We need our own gigabit fibre module for the switches we sell to offices and campuses: a pluggable SFP transceiver for 1000BASE-SX, 850 nm over up to 550 m of multimode fibre. Technicians swap these in running switches, in packed rows of ports, with one finger and no tools. Keep the finger force under 10 N. It must not unlatch while a fibre is still plugged in. Whatever you pull on should be black, the usual colour for multimode.

The switch side is fixed by SFF-8432. The section is 13.55 x 8.55 mm, with 47.5 mm from the cage stop to the rear and the belly open for the last 10.4 mm. The cage is 14 x 8.95 mm inside, and neighbours sit at 14.25 mm pitch. The latch post's holding face is 2.45 to 2.65 mm behind the stop. The post stands 0.40 to 0.75 mm high, and flush or lower when released. The card edge is 9.2 x 1.0 mm with 20 pads at 0.8 mm pitch. The fibre side is two LC ports to IEC 61754-20, 6.25 mm apart. Latched, it has to hold 90 N. It may take at most 18 N to push in and 12.5 N to pull out. Closed up, nothing may reach more than 10 mm in front of the stop, and the front may be 14 mm high over everything. Stay under 20 g and under 1 W at 3.3 V, with the case at 0 to 70 °C. The gap to the cage has to be closed against radio leakage.

We'll make about 200,000 a year. This is the cheap end of the catalogue, so cost matters a lot. We assemble and test optical modules, and outside toolmakers supply the mechanical parts. No casting or moulding tool may have more than one slide, and assembly is by hand at benches with simple jigs.

## Design

**What the cage leaves me**

The outside is settled by the cage, so the work is inside 13.55 x 8.55 mm and on the short nose in front. I measure x forward from the cage stop and z from the label side, with the belly, where the latch sits, at z = 8.55.

Three cases size the metal: 90 N on the latch post, up to 18 N of insertion force through the card edge, and a finger on the release. Heat is mild at under 1 W, but with no air passing through it has to leave through the shell into the cage.

**A shell with almost no thickness to spend**

The tightest place is above the fibre plugs. The ports reach z = 7.28 at the mouth, and the latch has to work between them and the belly.

Two cast halves are the obvious shell. A cast wall of 0.6 mm over the latch would leave 8.55 - 0.6 - 0.1 - 7.3 = 0.55 mm for the latch arm. It would also need separate springs for grounding and latching. A box of sheet alone is thin enough, but it cannot form the LC ports and their catches without an insert.

I therefore use a cast zinc tray with the nose in one piece, and a 0.15 mm sleeve of 301 stainless spring strip over its belly and sides. The latch arm gets 1.0 mm. The sleeve also supplies the grounding fingers and the latch spring, which saves pieces. A solid zinc block filling the sleeve would weigh 13.15 x 8.3 x 47.5 mm x 6.6 g/cm³ = 34 g, so the tray is hollowed to a floor at z = 1.9, and to 1.0 under the card edge for the host's connector.

**Letting go of the cage**

One option is a fixed post with a slide that wedges the cage's tab off it. Lifting the tab 0.65 mm on a 30 degree ramp takes only 1.1 mm of stroke. But the slide scrapes the customer's cage at every release and wants a lengthwise return spring.

I choose a rocker that sinks the post instead. It turns on two 1.2 mm stubs at x = 1.6, z = 8.9. The post's face lies 2.6 mm behind the stop. A tongue of the cover presses on the rocker's crown 1.8 mm ahead of the pivot and so keeps the post up.

A pull runs from the post through the arm and stubs into the stop blocks on the nose. With the tab bearing 0.2 mm above the cover, its line passes 0.15 mm below the pivot axis, so the pull raises the post rather than sinking it. In the ribbed arm, 90 N / 4.6 mm² plus 90 N x 1.14 mm of bending gives about 95 MPa, and I estimate 115 MPa where it steps up to the pivot. That rules out plain nylon. Die-cast zinc yields at around 200 MPa. The stubs see 45 N / 1.13 mm² = 40 MPa in shear.

The stubs also bend. Spread evenly along the seats, the load would bend them with 45 N x 1.68 mm / 0.17 mm³ = 440 MPa, over twice the zinc's yield. So the seats bear only on the 0.6 mm next to the rocker's pad, and are cut 0.1 mm deeper beyond it. That leaves 45 N x 0.45 mm / 0.17 mm³ = 120 MPa, or 160 MPa with the rocker pushed 0.15 mm to one side. The stop blocks take the load on the same short length. If only that strip of a block worked, it would see 45 N x 0.5 mm x 6 / (0.6 mm x (1.27 mm)²) = 140 MPa. The roof of the ports, about 1 mm thick under the blocks, takes their twist at an estimated 50 MPa.

Hooks hold down the outer 0.7 mm of each stub. Under the hooks the seats are open to the front, so the slide that forms the ports forms them too. Between the hooks the bail's lugs stand in the slide's way, so there the seats are open to the belly and that half of the tool forms them. A rib on the nose, 0.1 mm ahead of the rocker's foot, keeps the rocker from sliding out.

**A handle that fits in 10 mm**

A pull strap long enough to pinch would pass the 10 mm limit. A folding loop does not. The bail is 0.8 mm stainless spring wire, 13.6 mm wide, running down the nose's front corners to a crossbar under the label side. Its axle lies between lugs on the belly and carries a crank of 1.2 mm throw under the rocker.

The crank starts flat with 0.4 mm of air above it, so the first 20 degrees are free (1.2 x sin 20° = 0.41 mm). By 85 degrees it has tipped the rocker about 13.4 degrees. The post's top then lies 4.2 sin 13.4° - 0.3 cos 13.4° = 0.68 mm below the pivot axis, or 0.33 mm under the cover's face. The crank ends flat against a wall under the rocker, and the open bail becomes the handle for pulling the module.

A plug in either port fills the room under the arm, whose underside is at z = 7.3. A flush post needs about 9 degrees of tip, which leaves 4.2 mm above the port's floor at x = -1.3. An LC plug is about 4.5 mm high, so the rocker cannot release. The crossbar also has to swing across the front of the ports.

The grip is black PA6, 10.6 x 1.9 mm, moulded over the wire's two ends. Two beads on the nose hold it shut. It passes them with 0.23 mm of interference: the beads reach 8.91 mm from the axle and the grip's near side lies at 8.68.

**Closing the radio gap**

Three fingers a side are slit into the sleeve just behind the stop and flared to 14.4 mm. With the module centred in a 14 mm cage, each is pressed in by 0.2 mm. Shifted by its 0.225 mm of side play, the far fingers just lose contact, so longer ones with more flare must be worked out. The belly and label side rely on the cage's springs. Behind the ports, a zinc yoke drops over the necks of both optical barrels and completes the metal wall. Its crown stands 0.08 mm into the cover's path, so the cover presses it down.

**Optics and board**

The transmitter and receiver are bought LC subassemblies in TO-46 cans: an 850 nm VCSEL with monitor diode, and a PIN diode with preamplifier. Their collars sit in slots of the body, which puts the ferrule stops 9.9 mm behind the LC catches. Flexible circuits would add two parts. The board's front edge is only 2.1 mm behind the cans, so the leads straddle it and are soldered directly.

The board is 1.0 mm four-layer FR-4. The laser driver, limiting amplifier and controller go on the side facing the body, where there is 3.4 mm of height above the tray floor. Two 1.0 mm pins in edge notches locate the board and take the connector's force: 18 N over two pins is 11 MPa in shear, and 9 N x 0.5 mm / 0.098 mm³ = 46 MPa in bending. One M1.6 x 4 screw clamps it.

**Making 200,000 a year**

- **Body, rocker and yoke:** die-cast zinc, tumbled and nickel plated, black on the yoke. Milling them would cost machine time on every piece. The body's tool needs one slide, from the front. Most of its deep faces have draft, and only the screw boss is drilled and tapped.
- **Cover:** a progressive die. Bends have an inside radius of 0.6 mm, and 0.9 mm on the tongue, which bends along the grain. Slits are 0.4 mm wide.
- **Bail:** a CNC wire former with one bend radius of 1.2 mm.
- **Grip:** insert moulded, with the wire in the parting plane.
- **Label:** die-cut polyester.

**Putting it together**

1. Solder the optics to the board in a jig that sets the 6.25 mm pitch.
2. Lower this group into the body, drive the screw and drop in the yoke.
3. Lay the bail, with its grip moulded on, between the lugs.
4. Lower the rocker, tipped, over the crank and slide its stubs back under the hooks.
5. With the bail open and the tongue held up, slide the cover on from the rear until its lip seats on the body's pillars. Drive its two tabs into tapered notches.
6. Test, write the identity and apply the label.

**Check against the brief**

- **Cage section, length, card edge, LC ports:** met at nominal size, but the 20 pads aren't in the model yet. The belly is open for the last 10.5 mm. The yoke springs it out by up to 0.08 mm, where the cage has 0.4 mm to spare.
- **Post:** met at nominal size, with nothing to spare at the forward end of its play. It is 0.65 mm high. Its face is at 2.6 mm, or 2.45 to 2.5 when the tab pushes the rocker forward by its play. Any casting error forward is then a miss, so the 0.1 mm gap at the rib must shrink.
- **Post when released:** met at nominal size, but narrowly. With the stubs lifted against the hooks it is only about 0.1 mm under the face. A crank throw 0.1 mm short uses that up, so the hooks' play has to come down.
- **90 N hold:** not shown at 70 °C, and to be tested there too. The highest stress is about 160 MPa, in the stubs with the rocker to one side, against a yield of around 200 MPa at room temperature. Zinc loses about a fifth of that by 70 °C, which leaves nothing. Thicker stubs or less side play are needed before release.
- **No release with a fibre in:** met by the layout.
- **Front envelope:** met. It reaches 8.6 mm forward and is 12.3 mm high. The nose is 13.75 mm wide at 14.25 mm pitch.
- **Mass:** met, 17 g.
- **Finger force:** to be tested. I estimate 4.5 N over the beads.
- **Insertion and withdrawal:** to be tested. At an estimated 1 to 2 N each, the six fingers add about 2 to 4 N of friction.
- **Radio leakage, 550 m reach, power and case temperature:** to be tested. I allow 150 mA, so 0.5 W.
- **One slide, bench assembly, black grip:** met.
- **Cost:** not costed. Toolmakers' quotes are needed.

Two weak spots come from thin springs in little room. A 10 N push on the bail past its open stop stresses the wire to an estimated 975 MPa, so its temper must be specified to yield above that. A grounding finger on a rigid root would see 1.5 x 190,000 x 0.15 x 0.2 / 2.4² = 1,480 MPa. The wall gives as well, and I estimate 400 to 700 MPa, but about twice that on the near side of a shifted module. The longer fingers must be sized for that, and permanent set needs a test. The tongue's preload and stress are still to be worked out.

design.py (build123d, millimetres) builds the pieces and their assembly, and ends with product, the parts list, where each made piece names the folder of its shop programs. Its other words: bodies: what moves as one, the first standing still; joins: how the copies of a body hold; joints: a tree, each at 0 in the pose drawn; holds_by: the pair that keeps a setting, or hand, or load; stops: copies that meet at the end of a range; followers: pushed along until they touch; order: each copy with the way it comes from, and how far; show: about six seconds of the product at work; stands: false if it is held, hung or bolted down; mounted: what a wall, door or bench holds; set: formed after fitting; part_of: the larger machine; limbs: a latch, tab or flap that bends as part of its piece; yearly: how many are made in a year; spec: the ratings, loads, sizes and flows of such a product; turn: leaves its place by turning; tools: tool points with their payload.

FILE: design.py
"""1000BASE-SX SFP transceiver, belly up. In body, cover, rocker and bail, x = 0 is the cage stop and z = 0 the label side."""
from math import cos, radians, sin, tan

from build123d import *


# SFP module (SFF-8432)
WIDTH, HEIGHT, REAR = 13.55, 8.55, -47.5
POST_FACE = -2.6  # within the standard's 2.5 +0.15 -0.05, also when the cage's tab has pushed the rocker forward by its play
POST_TIP, POST_HEIGHT, POST_FLAT = -4.2, 0.65, 0.5
POST_WIDTH, POST_TOP_WIDTH, POST_TIP_WIDTH = 1.9, 1.3, 0.8
CARD_EDGE, CARD_WIDTH, CARD_THICK, CARD_BEVEL = REAR + 3.2, 9.2, 1.0, 0.3
CARD_BELLY = HEIGHT - 2.25
CARD_SEAT = CARD_BELLY - CARD_THICK

# LC duplex ports (IEC 61754-20)
PORT, PORT_PITCH, AXIS_Z = 4.69, 6.25, 4.9
PORT_YS = (PORT_PITCH / 2, -PORT_PITCH / 2)  # transmit, receive
CATCH_X, CATCH_FRONT, CATCH_Z, CATCH_GAP = 4.2, 5.7, 0.6, 2.8
FERRULE, FERRULE_STOP = 1.25, CATCH_X - 9.9
KEY_WIDTH, KEY_Z, EAR_WIDTH, EAR_Z, EAR_REAR = 3.5, 1.1, 4.6, 1.85, 1.2
RELIEF_WIDTH, RELIEF_HEIGHT, RELIEF_DEPTH = 0.4, 1.1, 0.8
PORT_REAR = -1.3  # behind this the ports are open to the cover

# Cover
SHEET = 0.15
BEND_R, TONGUE_R = 4 * SHEET, 6 * SHEET  # the least that spring strip bears across and along its grain
OUTER_R = BEND_R + SHEET
COVER_FRONT, FLANGE = -0.4, 1.8
STEP_X, STEP_Z, WALL_Z, CORNER_R = -45.6, 5.0, 7.5, 0.5
LIP_X, LIP_LENGTH, LIP_ANGLE, LIP_WIDTH, LIP_NOTCH = -35.9, 1.4, 45, 11.8, 1.1
BELLY_REAR = LIP_X + 0.4
HOLE_X, HOLE_D = -34.7, 1.4
VENT_X, VENT_LENGTH, SLIT_Z, SLIT = -33.95, 1.7, 6.1, 0.4
VENT_Z = 7.3  # the window runs right through the fold
TAB_X, TAB_Z, TAB_ROOT, TAB_WIDTH, TAB_LENGTH, TAB_ANGLE = -18.8, 2.7, 2.4, 1.2, 1.2, 45
FINGER_ROOT, FINGER_CREST, FINGER_TIP, FINGER_PITCH = -2.9, -0.5, 0, 2.1
FINGER_ANGLE, FINGER_TURN = 11, 25  # flared to press on the cage's walls, and turned in at the tip
FINGER_ZS = [HEIGHT / 2 + i * FINGER_PITCH for i in (-1, 0, 1)]
FINGER_WIDTH = FINGER_PITCH - SLIT
WINDOW, WINDOW_R = [(-4.6, 0.65), (-4.6, -0.65), (-2.0, -1.4), (-2.0, 1.4)], 0.2
RAMP_X, RAMP_ANGLE, TONGUE_Z, NECK_WIDTH = 0.1, 48, 10.1, 5.2
KNEE_X = RAMP_X + (TONGUE_Z - HEIGHT) / tan(radians(RAMP_ANGLE))
TEE_REAR, TEE_FRONT, TEE_WIDTH, TEE_REAR_R, TEE_FRONT_R = 3.8, 6.4, 10.8, 0.3, 0.7

# Body
DRAFT, PORT_DRAFT, PLAY, FIT = 1, 0.5, 0.1, 0.05
BODY_WIDTH, BODY_TOP, PARTING_Z = WIDTH - 2 * SHEET - PLAY, HEIGHT - SHEET - PLAY, OUTER_R
RAIL_Z, TRAY_WIDTH, REAR_WALL, POCKET_Z, POCKET_FRONT = 3.4, 10.4, 0.9, 1.0, -36.5
FLOOR_Z = 1.9
NOSE_REAR, NOSE_FRONT, NOSE_WIDTH, NOSE_BACK, NOSE_BELLY = 0.4, 7.2, 13.75, 0, 8.0
NOSE_SLOPE_X, NOSE_CHAMFER = 2.0, 0.25
SEAM_Y, SEAM_WIDTH, SEAM_DEPTH, SEAM_Z = 5.3, 0.5, 0.3, 1.2
LUG_Y, LUG_WIDTH, LUG_Z, LUG_REAR, LUG_FRONT = 3.15, 1.6, 9.6, 3.4, 7.0
BLOCK_Z, BLOCK_LEAN, BLOCK_FRONT, BLOCK_WIDTH = 9.7, 0.9, 2.15, 3.3
HOOK_Y, HOOK_Z = TEE_WIDTH / 2 + PLAY, 10.2
SEAT_LENGTH = 0.6  # the rocker's stubs bear only on this length beside its pad, which keeps their bending low
NOTCH_WIDTH, NOTCH_FLARE = TAB_WIDTH - PLAY, 15  # the cover's tabs wedge in these notches
PILLAR_REAR, PILLAR_FRONT, PILLAR_WIDTH = -36.4, -35.0, 1.5
KEY_PIN_X, KEY_PIN_Y, KEY_PIN_D = -15.6, 5.75, 1.0  # these pins locate the board
LEDGE_XS, LEDGE_LENGTH, LEDGE_WIDTH = (-34.3, KEY_PIN_X), 2.0, 1.25
SCREW_X, SCREW_D, SCREW_LENGTH, HEAD_HEIGHT, BOSS_D = -27.0, 1.6, 4, 1.3, 3.6
TAP_DRILL, TAP_DEPTH, DRILL_DEPTH = 1.25, 3.55, 4.1
WELL_FRONT, WELL_Z = 3.3, 5.5  # room for the rocker's arm, whose rib stops on its floor

# Optical subassemblies, from the ferrule stop
SLEEVE_D, SLEEVE_LENGTH, COLLAR_D = 2.9, 4.0, 4.9
COLLAR_FRONT, GROOVE_FRONT, GROOVE_REAR, GROOVE_D = 1.0, 0.3, -1.0, 3.6
BARREL_D, BARREL_REAR, CAN_D, CAN_REAR = 5.6, -5.6, 5.3, -6.2  # TO-46 header
LEAD_D, LEAD_PITCH, LEAD_TIP = 0.4, 1.8, -10.3
RETAINER_WIDTH, RETAINER_THICK = 11.0, 1.2
RETAINER_SQUEEZE, RETAINER_CAMBER, RETAINER_RAMP = 0.08, 0.2, 0.3  # its crown springs the cover's belly

# Latch
PIVOT_X, PIVOT_Z, STUB_D, STUB_Y = 1.6, 8.9, 1.2, 6.2
PAD_WIDTH, PAD_REAR, PAD_FRONT, PAD_FALL = 6.0, 0.8, 7.7, 0.15
CROWN_X, RAMP_GAP = 3.4, 0.5  # the tongue presses on the crown, between stubs and foot
ARM_WIDTH, ARM_THICK, ARM_REAR, ARM_FRONT = 3.6, 1.0, -4.3, 0.9
RIB_WIDTH, RIB_X, RIB_Z = 1.2, -2.5, 6.5  # under the arm, between the two plugs
WIRE, BAIL_Y = 0.8, 6.4
WIRE_R = 1.5 * WIRE  # the least that spring wire bears
AXLE_X, AXLE_Z = 5.4, NOSE_BELLY + WIRE / 2
ELBOW_X, ELBOW_Z, GRIP_X, GRIP_Z = 8.2, -0.1, 4.2, -1.15
THROW, CRANK_PIN_Y, CRANK_FOOT_Y = 1.2, 1.95, 2.8
GUIDE_WIDTH = 3.8  # a rib inside the crank centres the bail and keeps the rocker in its hooks
CAM_X, CAM_Z, CAM_R, CAM_ANGLE = 6.1, 9.2, 1.6, 34  # the crank's track stays 40 degrees off dead centre
STOP_LEAN = 18  # of the wall at the track's end, on which the open crank lies flat
CAM_END = (CAM_X - CAM_R * sin(radians(CAM_ANGLE)), CAM_Z - CAM_R * (1 - cos(radians(CAM_ANGLE))))
CAM_FRONT = AXLE_X + THROW + WIRE / 2 + PLAY
FOOT_X = CAM_END[0] - (CAM_END[1] - NOSE_BELLY) * tan(radians(STOP_LEAN))
DETENT_X, DETENT_R, DETENT_Y, DETENT_WIDTH = 5.05, 0.5, 5.1, 1.0  # beads over which the grip snaps shut
GRIP_D, GRIP_LENGTH = 1.9, 10.6
WIRE_JOINT, WIRE_GAP = 2.5, 0.4  # the wire's ends meet inside the grip, where it bends little
SWING, TILT, TONGUE_LIFT = 85, 15.4, 10  # degrees of bail, rocker and tongue, to their stops

# Board and label
BOARD_WIDTH, BOARD_SHOULDER, BOARD_FRONT, BOARD_HOLE = 11.8, -34.5, -14.0, 1.8
LABEL_X, LABEL_LENGTH, LABEL_WIDTH, LABEL_THICK = -28, 35, 9.4, 0.1  # it ends short of the cage's springs
LIFT = GRIP_D / 2 - GRIP_Z

BOTH_SIDES = (1, -1)


def plan(x0, x1, width, z, radius=0, ys=(0,)):
    """Level rectangles from x0 to x1 at height z."""
    with BuildSketch(Plane.XY.offset(z), mode=Mode.PRIVATE) as sketch:
        with Locations(*[((x0 + x1) / 2, y) for y in ys]):
            Rectangle(x1 - x0, width)
        if radius:
            fillet(sketch.vertices(), radius)
    return sketch.sketch


def side(points, y=0):
    """A side profile of (x, z) points in the plane at y."""
    with BuildSketch(Plane.XZ.offset(-y), mode=Mode.PRIVATE) as sketch:
        Polygon(*points, align=None)
    return sketch.sketch


def drafted(outline, reach=3):
    """A prism that narrows both ways from the parting plane, in which its outline lies."""
    with BuildPart(mode=Mode.PRIVATE) as prism:
        extrude(outline, reach, both=True, taper=DRAFT)
    return prism.part


def bent_sheet(plane, points, radius=BEND_R):
    """The section of bent strip whose middle line runs through the points."""
    with BuildSketch(plane, mode=Mode.PRIVATE) as sketch:
        with BuildLine():
            FilletPolyline(*points, radius=radius + SHEET / 2)
        trace(line_width=SHEET)
    return sketch.sketch


def port_cores():
    """The room of two LC plugs: frame, key and latch ears."""
    mouth = PORT + (NOSE_FRONT - PORT_REAR) * tan(radians(PORT_DRAFT))
    rooms = [(mouth, AXIS_Z - mouth / 2, AXIS_Z + mouth / 2, PORT_REAR), (KEY_WIDTH, KEY_Z, AXIS_Z, PORT_REAR), (mouth, CATCH_Z, EAR_Z, EAR_REAR)]
    with BuildPart(mode=Mode.PRIVATE) as cores:
        for width, z0, z1, rear in rooms:
            with BuildSketch(Plane.YZ.offset(NOSE_FRONT)):
                with Locations(*[(y, (z0 + z1) / 2) for y in PORT_YS]):
                    Rectangle(width, z1 - z0)
            extrude(amount=rear - NOSE_FRONT, taper=PORT_DRAFT)
        with Locations(*[(NOSE_FRONT, y, AXIS_Z + PORT / 2) for y in PORT_YS]):  # reliefs at the mouths
            Box(RELIEF_DEPTH, mouth + 2 * RELIEF_WIDTH, RELIEF_HEIGHT, align=(Align.MAX, Align.CENTER, Align.MAX))
    return cores.part


def latch_windows():
    """The windows behind the LC catches, and the gaps between them."""
    with BuildPart(mode=Mode.PRIVATE) as windows:
        for x0, x1, width in ((EAR_REAR, CATCH_X, EAR_WIDTH), (CATCH_X, NOSE_FRONT, CATCH_GAP)):
            extrude(plan(x0, x1, width, NOSE_BACK, ys=PORT_YS), CATCH_Z + 0.1 - NOSE_BACK)
    return windows.part


def seam_notches():
    """The marks in the rear face, at the edges of the cover's flanges."""
    with BuildPart(mode=Mode.PRIVATE) as notches:
        extrude(plan(REAR - 1, REAR + SEAM_DEPTH, SEAM_WIDTH, 0, ys=(SEAM_Y, -SEAM_Y)), SEAM_Z, taper=2 * DRAFT)
    return notches.part


def back_line():
    """The lower edge of the body's side, from the nose's rear to its front."""
    return [(NOSE_REAR, SHEET), (NOSE_SLOPE_X, NOSE_BACK), (CATCH_FRONT, NOSE_BACK), (CATCH_FRONT + 0.1, CATCH_Z), (NOSE_FRONT - 0.3, EAR_Z), (NOSE_FRONT + 1, EAR_Z)]


def make_body(tapped=True):
    rib_rear, rib_front = FERRULE_STOP + GROOVE_REAR + FIT, FERRULE_STOP + GROOVE_FRONT
    collar_front, block_front = FERRULE_STOP + COLLAR_FRONT + PLAY, NOSE_REAR + 0.4
    with BuildPart() as body:
        # Tray, with the pocket for the host's connector
        with BuildSketch(Plane.YZ.offset(REAR)):
            with Locations((0, PARTING_Z)):
                SlotOverall(BODY_WIDTH, 2 * BEND_R)
                Rectangle(WIDTH, BEND_R, align=(Align.CENTER, Align.MIN), mode=Mode.SUBTRACT)
        extrude(amount=block_front - REAR)
        extrude(plan(REAR, 0, BODY_WIDTH, PARTING_Z), RAIL_Z - PARTING_Z, taper=DRAFT)
        for front, floor in ((POCKET_FRONT, POCKET_Z), (0, FLOOR_Z)):
            with BuildPart(mode=Mode.SUBTRACT) as hollow:
                extrude(plan(REAR + REAR_WALL, front, TRAY_WIDTH, RAIL_Z, CORNER_R), floor - RAIL_Z, taper=2 * DRAFT)
                fillet(hollow.edges().group_by(Axis.Z)[0], 0.3)
        add(seam_notches(), mode=Mode.SUBTRACT)

        # Tapered notches for the cover's locking tabs
        for s in BOTH_SIDES:
            with BuildSketch(Location((TAB_X, s * (WIDTH - SHEET) / 2, TAB_Z), (-s * (90 - TAB_ANGLE), 0, 0)) * Plane.XY.offset(-SHEET / 2 - PLAY)):
                Rectangle(NOTCH_WIDTH, 3 * TAB_LENGTH)
            extrude(amount=1, taper=-NOTCH_FLARE, mode=Mode.SUBTRACT)

        # Pillars, which guide the card's sides and seat the cover's belly and lip
        with BuildPart():
            pillar_ys = [s * (CARD_WIDTH + PILLAR_WIDTH) / 2 for s in BOTH_SIDES]
            extrude(plan(PILLAR_REAR, PILLAR_FRONT, PILLAR_WIDTH, FLOOR_Z, ys=pillar_ys), HEIGHT - FLOOR_Z, taper=DRAFT)
            with BuildSketch(Plane.XZ) as under_lip:
                knee, reach = LIP_X + SHEET / 2 * tan(radians(LIP_ANGLE / 2)), HEIGHT - SHEET - FLOOR_Z
                Polygon((knee - reach / tan(radians(LIP_ANGLE)), FLOOR_Z), (0, FLOOR_Z), (0, HEIGHT - SHEET), (knee, HEIGHT - SHEET), align=None)
                fillet(under_lip.vertices().sort_by(Axis.X)[1], BEND_R)
            extrude(amount=WIDTH, both=True, mode=Mode.INTERSECT)

        # The board's ledges, its locating pins and its screw boss
        ledge_ys = [s * (TRAY_WIDTH + LEDGE_WIDTH) / 2 for s in BOTH_SIDES]
        for x in LEDGE_XS:
            extrude(plan(x - LEDGE_LENGTH / 2, x + LEDGE_LENGTH / 2, LEDGE_WIDTH, RAIL_Z, ys=ledge_ys), CARD_SEAT - RAIL_Z, taper=DRAFT)
        with BuildSketch(Plane.XY.offset(CARD_SEAT)):
            with Locations(*[(KEY_PIN_X, s * KEY_PIN_Y) for s in BOTH_SIDES]):
                Circle(KEY_PIN_D / 2)
        extrude(amount=CARD_THICK, taper=2 * DRAFT)
        with BuildSketch(Plane.XY.offset(FLOOR_Z)):
            with Locations((SCREW_X, 0)):
                Circle(BOSS_D / 2)
        extrude(amount=CARD_SEAT - FLOOR_Z, taper=2 * DRAFT)
        if tapped:
            with Locations((SCREW_X, 0, CARD_SEAT)):
                Hole(TAP_DRILL / 2, DRILL_DEPTH)
                Hole(SCREW_D / 2, TAP_DEPTH)

        # Optics block and nose
        with BuildPart() as optics_block:
            extrude(plan(rib_rear, block_front, BODY_WIDTH, PARTING_Z), BODY_TOP - PARTING_Z, taper=DRAFT)
            fillet(optics_block.edges().group_by(Axis.Z)[-1].filter_by(Axis.X), 0.4)
        with BuildSketch(Plane.XY.offset(PARTING_Z)) as nose:
            with Locations(((NOSE_REAR + NOSE_FRONT) / 2, 0)):
                Rectangle(NOSE_FRONT - NOSE_REAR, NOSE_WIDTH)
            chamfer(nose.vertices(), NOSE_CHAMFER)
        extrude(amount=NOSE_BELLY - PARTING_Z, taper=DRAFT)
        extrude(nose.sketch, NOSE_BACK - PARTING_Z, taper=DRAFT)
        extrude(side([(NOSE_REAR, -1), (NOSE_FRONT + 1, -1), *back_line()[::-1]]), WIDTH, both=True, mode=Mode.SUBTRACT)

        # LC ports, with the slots and windows of their latches
        add(port_cores(), mode=Mode.SUBTRACT)
        add(latch_windows(), mode=Mode.SUBTRACT)
        extrude(plan(collar_front - 0.3, PORT_REAR + 0.1, PORT + 0.15, BODY_TOP, ys=PORT_YS), AXIS_Z - PORT / 2 - BODY_TOP, taper=DRAFT, mode=Mode.SUBTRACT)
        extrude(plan(collar_front, PORT_REAR, KEY_WIDTH - 0.15, KEY_Z, ys=PORT_YS), AXIS_Z - KEY_Z, mode=Mode.SUBTRACT)

        # Cradles of the optics, whose collars bear on the rib, and the slot of their retainer
        for d, x0, x1 in ((COLLAR_D + 2 * PLAY, rib_front, collar_front), (GROOVE_D, rib_rear, rib_front), (BARREL_D + 2 * PLAY, FERRULE_STOP + CAN_REAR - 0.3, rib_rear)):
            with BuildSketch(Plane.YZ.offset(x0)):
                with Locations(*[(y, AXIS_Z) for y in PORT_YS]):
                    Circle(d / 2)
            extrude(amount=x1 - x0, mode=Mode.SUBTRACT)
        extrude(plan(rib_front - 0.3, collar_front + 0.06, COLLAR_D + 0.35, BODY_TOP, ys=PORT_YS), AXIS_Z - BODY_TOP, taper=DRAFT, mode=Mode.SUBTRACT)
        extrude(plan(rib_rear - 0.3, rib_front + 0.06, RETAINER_WIDTH + 0.25, BODY_TOP), AXIS_Z - BODY_TOP, taper=DRAFT, mode=Mode.SUBTRACT)
        extrude(plan(rib_front - 0.3, WELL_FRONT, ARM_WIDTH + 5 * PLAY, BODY_TOP), WELL_Z - BODY_TOP, taper=DRAFT, mode=Mode.SUBTRACT)

        # Stop blocks, whose outer ends are hooks; the tongue passes between these
        with BuildPart() as blocks:
            extrude(side([(0, NOSE_BELLY), (BLOCK_FRONT, NOSE_BELLY), (BLOCK_FRONT, HOOK_Z), (BLOCK_LEAN, HOOK_Z), (0, HEIGHT + 0.2)]), WIDTH, both=True)
            fillet(blocks.edges().group_by(Axis.Z)[-1].filter_by(Axis.Y), 0.45)
            add(drafted(plan(0, BLOCK_FRONT, BLOCK_WIDTH, NOSE_BELLY, ys=[LUG_Y + BLOCK_WIDTH / 2])), mode=Mode.INTERSECT)
            extrude(plan(0, LUG_REAR, 2 * HOOK_Y, BLOCK_Z), 1, taper=-2 * DRAFT, mode=Mode.SUBTRACT)
            mirror(about=Plane.XZ)

        # Seats of the rocker's stubs: open to the front, and between the hooks to the belly too
        for height, half in ((STUB_D + PLAY, WIDTH), (2 * STUB_D, HOOK_Y)):
            with BuildSketch(Plane.XZ):
                with Locations((PIVOT_X - STUB_D / 2, PIVOT_Z - STUB_D / 2)):
                    RectangleRounded(2 * STUB_D, height, STUB_D / 2, align=Align.MIN)
            extrude(amount=half, both=True, mode=Mode.SUBTRACT)
        for s in BOTH_SIDES:  # deeper beyond the bearing length: under the hooks open to the front, and between them to the belly
            for height, end in ((STUB_D + PLAY, WIDTH), (2 * STUB_D, HOOK_Y)):
                with BuildSketch(Plane.XZ.offset(s * (LUG_Y + SEAT_LENGTH))):
                    with Locations((PIVOT_X - STUB_D / 2 - PLAY, PIVOT_Z - STUB_D / 2 - PLAY)):
                        RectangleRounded(2 * STUB_D, height, STUB_D / 2, align=Align.MIN)
                extrude(amount=s * (end - LUG_Y - SEAT_LENGTH), mode=Mode.SUBTRACT)

        # Lugs before and behind the bail's axle
        slot_rear, slot_front = AXLE_X - WIRE / 2 - PLAY, AXLE_X + WIRE / 2 + FIT
        rear_lug = [(LUG_REAR, NOSE_BELLY), (slot_rear, NOSE_BELLY), (slot_rear, LUG_Z), (LUG_REAR + 0.7, LUG_Z), (LUG_REAR, HEIGHT)]
        front_lug = [(slot_front, NOSE_BELLY), (LUG_FRONT, NOSE_BELLY), (LUG_FRONT, LUG_Z - 0.6), (LUG_FRONT - 0.5, LUG_Z), (slot_front, LUG_Z)]
        for profile in (rear_lug, front_lug):
            with BuildPart() as lugs:
                extrude(side(profile), WIDTH, both=True)
                add(drafted(plan(profile[0][0], profile[1][0], LUG_WIDTH, NOSE_BELLY, ys=[LUG_Y + LUG_WIDTH / 2])), mode=Mode.INTERSECT)
                fillet(lugs.edges().filter_by(lambda e: e.bounding_box().min.Z > NOSE_BELLY + 0.1 and e.bounding_box().size.Y < 0.1), 0.3)
                mirror(about=Plane.XZ)

        # Guide rib inside the crank, and the beads of the grip's detent
        with BuildSketch(Plane.XZ) as guide:
            front, top = AXLE_X + WIRE / 2, NOSE_BELLY + WIRE
            Polygon((FOOT_X + PLAY, NOSE_BELLY), (front, NOSE_BELLY), (front, top), (FOOT_X + PLAY + WIRE * tan(radians(STOP_LEAN)), top), align=None)
            fillet(guide.vertices().group_by(Axis.Y)[-1].sort_by(Axis.X)[-1], WIRE / 2)
        extrude(amount=GUIDE_WIDTH / 2, both=True)
        with Locations(*[Location((DETENT_X, s * DETENT_Y, NOSE_BACK), (90, 0, 0)) for s in BOTH_SIDES]):
            Cylinder(DETENT_R, DETENT_WIDTH)
    return body.part

def make_cover(locked=True):
    """A sleeve that slides on from the rear. locked: with its tabs bent into the body's notches."""
    half, wall_y, belly_z = WIDTH / 2, (WIDTH - SHEET) / 2, HEIGHT - SHEET / 2
    with BuildPart() as cover:
        # Belly, walls and flanges
        foot = [(half - FLANGE, SHEET / 2), (wall_y, SHEET / 2)]
        section = [*foot, (wall_y, belly_z), (-wall_y, belly_z), *[(-y, z) for y, z in foot[::-1]]]
        extrude(bent_sheet(Plane.YZ.offset(REAR), section), COVER_FRONT - REAR)

        # Opening for the host's connector, and the lip over it
        with BuildSketch(Plane.XZ) as opening:
            Polygon((REAR, STEP_Z - 1), (REAR, STEP_Z), (STEP_X, STEP_Z), (STEP_X, WALL_Z), (BELLY_REAR, WALL_Z),
                    (BELLY_REAR, HEIGHT + 1), (REAR - 1, HEIGHT + 1), (REAR - 1, STEP_Z - 1), align=None)
            fillet(opening.vertices().filter_by(lambda v: STEP_Z <= v.Y <= WALL_Z and v.X <= STEP_X), CORNER_R)
        extrude(amount=WIDTH, both=True, mode=Mode.SUBTRACT)
        lip_end = (LIP_X - LIP_LENGTH * cos(radians(LIP_ANGLE)), belly_z - LIP_LENGTH * sin(radians(LIP_ANGLE)))
        extrude(bent_sheet(Plane.XZ, [(LIP_X + 0.5, belly_z), (LIP_X, belly_z), lip_end]), LIP_WIDTH / 2, both=True)
        with Locations(Location((lip_end[0], 0, lip_end[1]), (0, -LIP_ANGLE, 0))):
            Cylinder(LIP_NOTCH / 2, 2 * SHEET, mode=Mode.SUBTRACT)

        # T-shaped tongue: the latch spring, drawn as it sits on the rocker
        tongue_z = TONGUE_Z - SHEET / 2
        extrude(bent_sheet(Plane.XZ, [(COVER_FRONT - 0.5, belly_z), (RAMP_X, belly_z), (KNEE_X, tongue_z), (TEE_REAR, tongue_z)], TONGUE_R), NECK_WIDTH / 2, both=True)
        with BuildSketch(Plane.XY.offset(TONGUE_Z)) as tee:
            with Locations(((TEE_REAR + TEE_FRONT) / 2, 0)):
                Rectangle(TEE_FRONT - TEE_REAR, TEE_WIDTH)
            fillet(tee.vertices().group_by(Axis.X)[-1], TEE_FRONT_R)
            fillet(tee.vertices().group_by(Axis.X)[0], TEE_REAR_R)
            with Locations((TEE_REAR - 0.5, 0)):
                Rectangle(1, NECK_WIDTH)
            fillet(tee.vertices().filter_by(lambda v: abs(v.X - TEE_REAR) < 0.01 and abs(v.Y) < NECK_WIDTH / 2 + 0.01), CORNER_R)
        extrude(amount=-SHEET)

        # Post window and round hole in the belly
        with BuildSketch(Plane.XY.offset(HEIGHT)) as belly:
            Polygon(*WINDOW, align=None)
            fillet(belly.vertices(), WINDOW_R)
            with Locations((HOLE_X, 0)):
                Circle(HOLE_D / 2)
        extrude(amount=-SHEET, mode=Mode.SUBTRACT)

        # Openings in the walls
        with BuildSketch(Plane.XZ):
            with Locations((VENT_X, SLIT_Z)):
                Rectangle(VENT_LENGTH, SLIT)
            with Locations((TAB_X, TAB_ROOT)):
                Rectangle(TAB_WIDTH + 2 * SLIT, TAB_Z + TAB_LENGTH + SLIT - TAB_ROOT, align=(Align.CENTER, Align.MIN))
            with Locations((FINGER_ROOT, HEIGHT / 2)):
                Rectangle(-FINGER_ROOT, 3 * FINGER_PITCH + SLIT, align=(Align.MIN, Align.CENTER))
        extrude(amount=WIDTH, both=True, mode=Mode.SUBTRACT)
        extrude(plan(VENT_X - VENT_LENGTH / 2, VENT_X + VENT_LENGTH / 2, 2 * OUTER_R, VENT_Z, ys=(half, -half)), HEIGHT - VENT_Z, mode=Mode.SUBTRACT)

        # Locking tabs and grounding fingers
        crest_y = wall_y + (FINGER_CREST - FINGER_ROOT - SHEET) * tan(radians(FINGER_ANGLE))
        tip_y = crest_y - (FINGER_TIP - FINGER_CREST) * tan(radians(FINGER_TURN - FINGER_ANGLE))
        finger = [(FINGER_ROOT - 0.5, wall_y), (FINGER_ROOT + SHEET, wall_y), (FINGER_CREST, crest_y), (FINGER_TIP, tip_y)]
        for s in BOTH_SIDES:
            if locked:
                tip = (s * (wall_y - TAB_LENGTH * sin(radians(TAB_ANGLE))), TAB_Z + TAB_LENGTH * cos(radians(TAB_ANGLE)))
                extrude(bent_sheet(Plane.YZ.offset(TAB_X), [(s * wall_y, TAB_Z - 0.5), (s * wall_y, TAB_Z), tip]), TAB_WIDTH / 2, both=True)
            else:
                with Locations((TAB_X, s * wall_y, TAB_Z + TAB_LENGTH)):
                    Box(TAB_WIDTH, SHEET, TAB_LENGTH + 0.5, align=(Align.CENTER, Align.CENTER, Align.MAX))
            for z in FINGER_ZS:
                extrude(bent_sheet(Plane.XY.offset(z), [(x, s * y) for x, y in finger]), FINGER_WIDTH / 2, both=True)
    return cover.part


def ramp_side(z):
    """The rocker's back at height z, clear of the tongue's ramp."""
    return RAMP_X + RAMP_GAP + (z - HEIGHT + SHEET / 2) / tan(radians(RAMP_ANGLE)), z


def make_rocker():
    top, under, lip = TONGUE_Z - SHEET, NOSE_BELLY + 0.2, NOSE_BELLY + 0.15
    arm_under, post_top = BODY_TOP - ARM_THICK, HEIGHT + POST_HEIGHT
    with BuildPart() as rocker:
        # Pad, whose foot rests on the nose, with the crank's track and stop wall under it
        with BuildSketch(Plane.XZ):
            with BuildLine():
                Polyline((CAM_X, CAM_Z), (CAM_FRONT, CAM_Z), (CAM_FRONT + FIT, lip), (PAD_FRONT, lip), (PAD_FRONT, top - PAD_FALL),
                         (CROWN_X, top), ramp_side(top - 0.35), ramp_side(under), (CROWN_X, under), (FOOT_X - 0.2, NOSE_BELLY), (FOOT_X, NOSE_BELLY), CAM_END)
                RadiusArc(CAM_END, (CAM_X, CAM_Z), CAM_R)
            make_face()
        extrude(amount=PAD_WIDTH, both=True)
        add(drafted(plan(PAD_REAR, PAD_FRONT, PAD_WIDTH, PIVOT_Z, 0.3)), mode=Mode.INTERSECT)
        fillet(rocker.edges().filter_by(lambda e: e.bounding_box().min.Z > top - PAD_FALL - 0.01 and e.bounding_box().min.X > PAD_FRONT - 0.4), 0.15)
        extrude(plan(FOOT_X, CAM_X, WIRE + 2 * PLAY, NOSE_BELLY, ys=(PAD_WIDTH / 2, -PAD_WIDTH / 2)), WIRE + PLAY, taper=DRAFT, mode=Mode.SUBTRACT)  # reliefs for the axle

        # Ribbed arm, which reaches under the cover, and pivot stubs
        tip, root = (ARM_REAR, arm_under), (PIVOT_X + 0.4, under)
        with BuildPart():
            extrude(side([tip, (ARM_FRONT, arm_under), root, ramp_side(PIVOT_Z + 0.3), ramp_side(BODY_TOP), (ARM_REAR, BODY_TOP)]), ARM_WIDTH, both=True)
            add(drafted(plan(ARM_REAR, CROWN_X, ARM_WIDTH, PIVOT_Z)), mode=Mode.INTERSECT)
        with BuildPart():
            extrude(side([(ARM_REAR + PLAY, arm_under), (RIB_X, RIB_Z), (ARM_FRONT - 0.3, RIB_Z), root]), ARM_WIDTH, both=True)
            add(drafted(plan(ARM_REAR, CROWN_X, RIB_WIDTH, PIVOT_Z)), mode=Mode.INTERSECT)
        for s in BOTH_SIDES:
            with BuildSketch(Plane.XZ.offset(s * STUB_Y)):
                with Locations((PIVOT_X, PIVOT_Z)):
                    Circle(STUB_D / 2)
            extrude(amount=-s * (STUB_Y - PAD_WIDTH / 2 + 0.3))

        # SFP latch post: a wedge with a lead-in ramp and a square holding face
        with BuildSketch(Plane.XY.offset(BODY_TOP)):
            Polygon((POST_TIP, POST_TIP_WIDTH / 2), (POST_TIP, -POST_TIP_WIDTH / 2), (POST_FACE, -POST_WIDTH / 2), (POST_FACE, POST_WIDTH / 2), align=None)
        extrude(amount=post_top - BODY_TOP)
        for s in BOTH_SIDES:
            with BuildSketch(Plane.YZ.offset(POST_FACE)):
                Polygon((s * POST_WIDTH / 2, HEIGHT), (s * POST_WIDTH / 2, post_top), (s * POST_TOP_WIDTH / 2, post_top), align=None)
            extrude(amount=ARM_REAR - POST_FACE, dir=(1, 0, 0), mode=Mode.SUBTRACT)
        extrude(side([(ARM_REAR, HEIGHT - 0.15), (POST_FACE - POST_FLAT, post_top), (ARM_REAR, post_top)]), POST_WIDTH, both=True, mode=Mode.SUBTRACT)
    return rocker.part


def bail_path():
    """Corners of the wire's middle line; its ends meet inside the grip."""
    half = [(GRIP_X, BAIL_Y, GRIP_Z), (ELBOW_X, BAIL_Y, ELBOW_Z), (ELBOW_X, BAIL_Y, AXLE_Z),
            (AXLE_X, BAIL_Y, AXLE_Z), (AXLE_X, CRANK_FOOT_Y, AXLE_Z), (AXLE_X + THROW, CRANK_PIN_Y, AXLE_Z)]
    start, end = [(GRIP_X, WIRE_JOINT + s * WIRE_GAP / 2, GRIP_Z) for s in BOTH_SIDES]
    return [start, *half, *[(x, -y, z) for x, y, z in half[::-1]], end]


def round_wire(points, radius, d):
    with BuildPart(mode=Mode.PRIVATE) as wire:
        with BuildLine() as path:
            FilletPolyline(*points, radius=radius)
        with BuildSketch(Plane(points[0], z_dir=Vector(points[1]) - Vector(points[0]))):
            Circle(d / 2)
        sweep(path=path.wire())
    return wire.part


def make_bail():
    return round_wire(bail_path(), WIRE_R, WIRE)


def make_grip():
    with BuildPart() as grip:
        with BuildSketch(Plane.XZ):
            Circle(GRIP_D / 2)
        extrude(amount=GRIP_LENGTH / 2, both=True)
        for s in BOTH_SIDES:
            with Locations(Location((0, s * GRIP_LENGTH / 2, 0), (-s * 90, 0, 0))):
                Hole(WIRE / 2, (GRIP_LENGTH - WIRE_GAP) / 2 - s * WIRE_JOINT)
    return grip.part


def make_retainer():
    """A metal yoke that closes the shield round the optics' necks. The cover slides up its ramp and presses it down."""
    half, crown = RETAINER_WIDTH / 2, HEIGHT - SHEET - AXIS_Z + RETAINER_SQUEEZE
    with BuildPart() as retainer:
        with BuildSketch(Plane.YZ):
            with BuildLine():
                sides = Polyline((-half, crown - RETAINER_CAMBER), (-half, 0), (half, 0), (half, crown - RETAINER_CAMBER))
                ThreePointArc(sides @ 1, (0, crown), sides @ 0)
            make_face()
            with Locations(*[(y, 0) for y in PORT_YS]):
                Circle(GROOVE_D / 2, mode=Mode.SUBTRACT)
        extrude(amount=RETAINER_THICK / 2, both=True)
        rear = -RETAINER_THICK / 2
        extrude(side([(rear, crown - RETAINER_RAMP), (rear + 2.5 * RETAINER_RAMP, crown), (rear, crown)]), half, both=True, mode=Mode.SUBTRACT)
    return retainer.part


def make_optic(fifth_lead=False):
    """LC lens barrel on a TO-46 can, about its ferrule stop. The leads straddle the board."""
    steps = [(SLEEVE_D, SLEEVE_LENGTH, COLLAR_FRONT), (COLLAR_D, COLLAR_FRONT, GROOVE_FRONT), (GROOVE_D, GROOVE_FRONT, GROOVE_REAR),
             (BARREL_D, GROOVE_REAR, BARREL_REAR), (CAN_D, BARREL_REAR, CAN_REAR)]
    above, below = CARD_BELLY + LEAD_D / 2 - AXIS_Z, CARD_SEAT - LEAD_D / 2 - AXIS_Z
    pin = LEAD_PITCH / 2
    leads = [(s * pin, z0, z1) for s in BOTH_SIDES for z0, z1 in ((pin, above), (-pin, below))] + [(0, 1.25, above)] * fifth_lead
    with BuildPart() as optic:
        with BuildSketch():
            Polygon((CAN_REAR, 0), (0, 0), (0, FERRULE / 2), (SLEEVE_LENGTH - 0.3, FERRULE / 2), (SLEEVE_LENGTH, FERRULE / 2 + 0.3),
                    *[(x, d / 2) for d, *xs in steps for x in xs], align=None)
        revolve(axis=Axis.X)
        for y, z0, z1 in leads:
            add(round_wire([(CAN_REAR, y, z0), (CAN_REAR - 0.5, y, z0), (CAN_REAR - 1.6, y, z1), (LEAD_TIP, y, z1)], 0.5, LEAD_D))
    return optic.part


def board_outline():
    half = [(CARD_EDGE, CARD_WIDTH / 2), (BOARD_SHOULDER, CARD_WIDTH / 2), (BOARD_SHOULDER, BOARD_WIDTH / 2), (BOARD_FRONT, BOARD_WIDTH / 2)]
    with BuildSketch(mode=Mode.PRIVATE) as outline:
        Polygon(*[(x, -y) for x, y in half], *half[::-1], align=None)
        fillet(outline.vertices(), CORNER_R)
        with Locations(*[(KEY_PIN_X, s * (KEY_PIN_Y + 1)) for s in BOTH_SIDES]):
            SlotCenterToCenter(2, KEY_PIN_D + 2 * FIT, rotation=90, mode=Mode.SUBTRACT)
    return outline.face()


def make_board():
    """Its card edge fits the SFP 20-pad connector. The parts face the body."""
    with BuildPart() as board:
        extrude(board_outline(), CARD_THICK, dir=(0, 0, 1))
        with Locations((SCREW_X, 0, CARD_THICK)):
            Hole(BOARD_HOLE / 2)
        for z, inward in ((0, CARD_BEVEL), (CARD_THICK, -CARD_BEVEL)):
            extrude(side([(CARD_EDGE, z), (CARD_EDGE + CARD_BEVEL, z), (CARD_EDGE, z + inward)]), CARD_WIDTH, both=True, mode=Mode.SUBTRACT)
    return board.part


def make_screw():
    with BuildPart() as screw:
        Cylinder(SCREW_D, HEAD_HEIGHT, align=(Align.CENTER, Align.CENTER, Align.MIN))
        fillet(screw.edges().sort_by(Axis.Z)[-1], 0.7)
        Cylinder(SCREW_D / 2, SCREW_LENGTH, align=(Align.CENTER, Align.CENTER, Align.MAX))
        with Locations((0, 0, HEAD_HEIGHT)):
            Box(1.7, 0.4, 1.4, mode=Mode.SUBTRACT)
            Box(0.4, 1.7, 1.4, mode=Mode.SUBTRACT)
    return screw.part


def make_label():
    with BuildPart() as label:
        with BuildSketch():
            RectangleRounded(LABEL_LENGTH, LABEL_WIDTH, CORNER_R)
        extrude(amount=LABEL_THICK)
    return label.part


def at(x=0, y=0, z=0):
    return [x, y, z + LIFT]


if __name__ == "__main__":
    assembly = Compound(children=[
        Location(at()) * make_body(),  # Body-1
        Location(at()) * make_cover(),  # Cover-1
        Location(at()) * make_rocker(),  # Rocker-1
        Location(at()) * make_bail(),  # Bail-1
        Location(at(GRIP_X, 0, GRIP_Z)) * make_grip(),  # Grip-1
        Location(at(z=CARD_BELLY), (180, 0, 0)) * make_board(),  # Board-1
        Location(at(SCREW_X, 0, CARD_BELLY)) * make_screw(),  # Screw-1
        Location(at(FERRULE_STOP, PORT_YS[0], AXIS_Z)) * make_optic(),  # TOSA-1
        Location(at(FERRULE_STOP, PORT_YS[1], AXIS_Z)) * make_optic(fifth_lead=True),  # ROSA-1
        Location(at(FERRULE_STOP + (GROOVE_FRONT + GROOVE_REAR) / 2, 0, AXIS_Z)) * make_retainer(),  # Retainer-1
        Location(at(LABEL_X, 0, SHEET - LABEL_THICK)) * make_label(),  # Label-1
    ])

UP, HINGE_AXIS = [0, 0, 1], [0, -1, 0]
product = {
    "name": "1000BASE-SX SFP fibre transceiver",
    "yearly": 200000,
    "part_of": "network switch",
    "stands": False,
    "mounted": ["Cover-1"],
    "pieces": {
        "Body": {"folder": "body", "material": "zinc", "finish": "nickel", "threads": [{"male": False, "d": SCREW_D, "pitch": 0.35, "from": [SCREW_X, 0, CARD_SEAT], "to": [SCREW_X, 0, CARD_SEAT - TAP_DEPTH]}]},
        "Cover": {"folder": "cover", "material": "stainless spring steel 301", "finish": "stainless steel", "set": True},
        "Rocker": {"folder": "rocker", "material": "zinc", "finish": "nickel"},
        "Bail": {"folder": "bail", "material": "stainless spring steel 301", "finish": "stainless steel"},
        "Grip": {"folder": "grip", "material": "PA6", "finish": "black plastic"},
        "Board": {"folder": "board", "material": "FR4", "finish": "green"},
        "Retainer": {"folder": "retainer", "material": "zinc", "finish": "black nickel"},
        "Label": {"folder": "label", "material": "PET", "finish": "white plastic"},
        "Screw": {"bought": f"ISO7045 M{SCREW_D}x{SCREW_LENGTH}"},
        # Each has a metal can and leads behind its plastic lens barrel
        "TOSA": {"bought": "LC TOSA, 850 nm VCSEL with monitor diode, TO-46, 1.25 Gb/s, 0.02 W", "material": "polyetherimide", "finish": "#1e150a plastic", "grams": 0.5},
        "ROSA": {"bought": "LC ROSA, 850 nm PIN diode with preamplifier, TO-46, 1.25 Gb/s, 3.3 V 0.08 W", "material": "polyetherimide", "finish": "#1e150a plastic", "grams": 0.5},
    },
    "bodies": {"module": ["Body-1"], "bail": ["Bail-1", "Grip-1"], "rocker": ["Rocker-1"]},
    "joins": [["Cover-1", "Body-1", "crimp"],  # its two tabs are driven into the body's tapered notches
              ["Grip-1", "Bail-1", "overmould"], ["TOSA-1", "Board-1", "solder"], ["ROSA-1", "Board-1", "solder"], ["Label-1", "Body-1", "glue"]],
    "joints": [
        {"name": "bail", "type": "hinge", "on": "module", "moves": "bail", "at": at(AXLE_X, 0, AXLE_Z), "axis": HINGE_AXIS, "range": [0, SWING], "holds_by": ["Grip-1", "Body-1"]},
        {"name": "latch", "type": "hinge", "on": "module", "moves": "rocker", "at": at(PIVOT_X, 0, PIVOT_Z), "axis": HINGE_AXIS, "range": [0, TILT]},
    ],
    # The latch spring: the tongue bends along its length, and the belly's free edge with it, not about one line
    "limbs": [{"name": "tongue", "of": "Cover-1", "box": [[COVER_FRONT, -TEE_WIDTH / 2 - 0.1, BODY_TOP], [TEE_FRONT + 0.1, TEE_WIDTH / 2 + 0.1, TONGUE_Z + 0.1]],
               "at": at(COVER_FRONT, 0, HEIGHT - SHEET / 2), "axis": HINGE_AXIS, "range": [0, TONGUE_LIFT]}],
    "followers": [{"joint": "latch", "between": ["Rocker-1", "Bail-1"], "toward": -1}, {"joint": "tongue", "between": ["tongue", "Rocker-1"], "toward": -1}],
    "stops": [{"joint": "bail", "at": 0, "between": ["Bail-1", "Body-1"]}, {"joint": "bail", "at": SWING, "between": ["Bail-1", "Rocker-1"]},
              {"joint": "latch", "at": 0, "between": ["Rocker-1", "Body-1"]}, {"joint": "latch", "at": TILT, "between": ["Rocker-1", "Body-1"]}],
    "order": [
        {"put": ["Body-1"]},
        {"group": "engine", "steps": [{"put": ["Board-1"]}, {"put": ["TOSA-1", "ROSA-1"], "from": [1, 0, 0], "travel": 5}]},
        {"put": ["@engine"], "from": UP, "travel": 12},
        {"put": ["Screw-1"], "from": UP, "travel": 8},
        {"put": ["Retainer-1"], "from": UP, "travel": 6},
        {"group": "handle", "steps": [{"put": ["Bail-1"]}, {"put": ["Grip-1"], "from": [0, 0, -1], "travel": 3}]},  # moulded in place
        {"put": ["@handle"], "turn": {"at": at(AXLE_X, 0, AXLE_Z), "axis": HINGE_AXIS, "angle": 90}, "from": UP, "travel": 6},
        {"put": ["Rocker-1"], "turn": {"at": at(PIVOT_X, 0, PIVOT_Z), "axis": HINGE_AXIS, "angle": TILT - 0.3}, "path": [[STUB_D, 0, PLAY], [0, 0, 6]]},  # tipped, and slid back under the hooks
        {"put": ["Cover-1"], "from": [-1, 0, 0], "travel": 56},  # with the bail open, the post sunk and the tongue held up
        {"put": ["Label-1"], "from": [0, 0, -1], "travel": 4},
    ],
    "show": [{"move": {"bail": SWING}, "seconds": 2.5}, {"move": {"bail": SWING}, "seconds": 1}, {"move": {"bail": 0}, "seconds": 2.5}],
    "spec": {
        "mates": [["Cover-1", "SFP module"], ["Body-1", "LC adapter"]],
        "swap": {"pull": [1, 0, 0], "grip": "Grip-1", "release": "bail", "tools": False},
        "loads": [{"on": "Rocker-1", "newtons": 90, "way": [-1, 0, 0], "at": at(POST_FACE, 0, HEIGHT + 0.2)}],
        "size": [56, 14.4, 12.3], "volts": 3.3, "watts": 1, "grams": 17,
    },
}
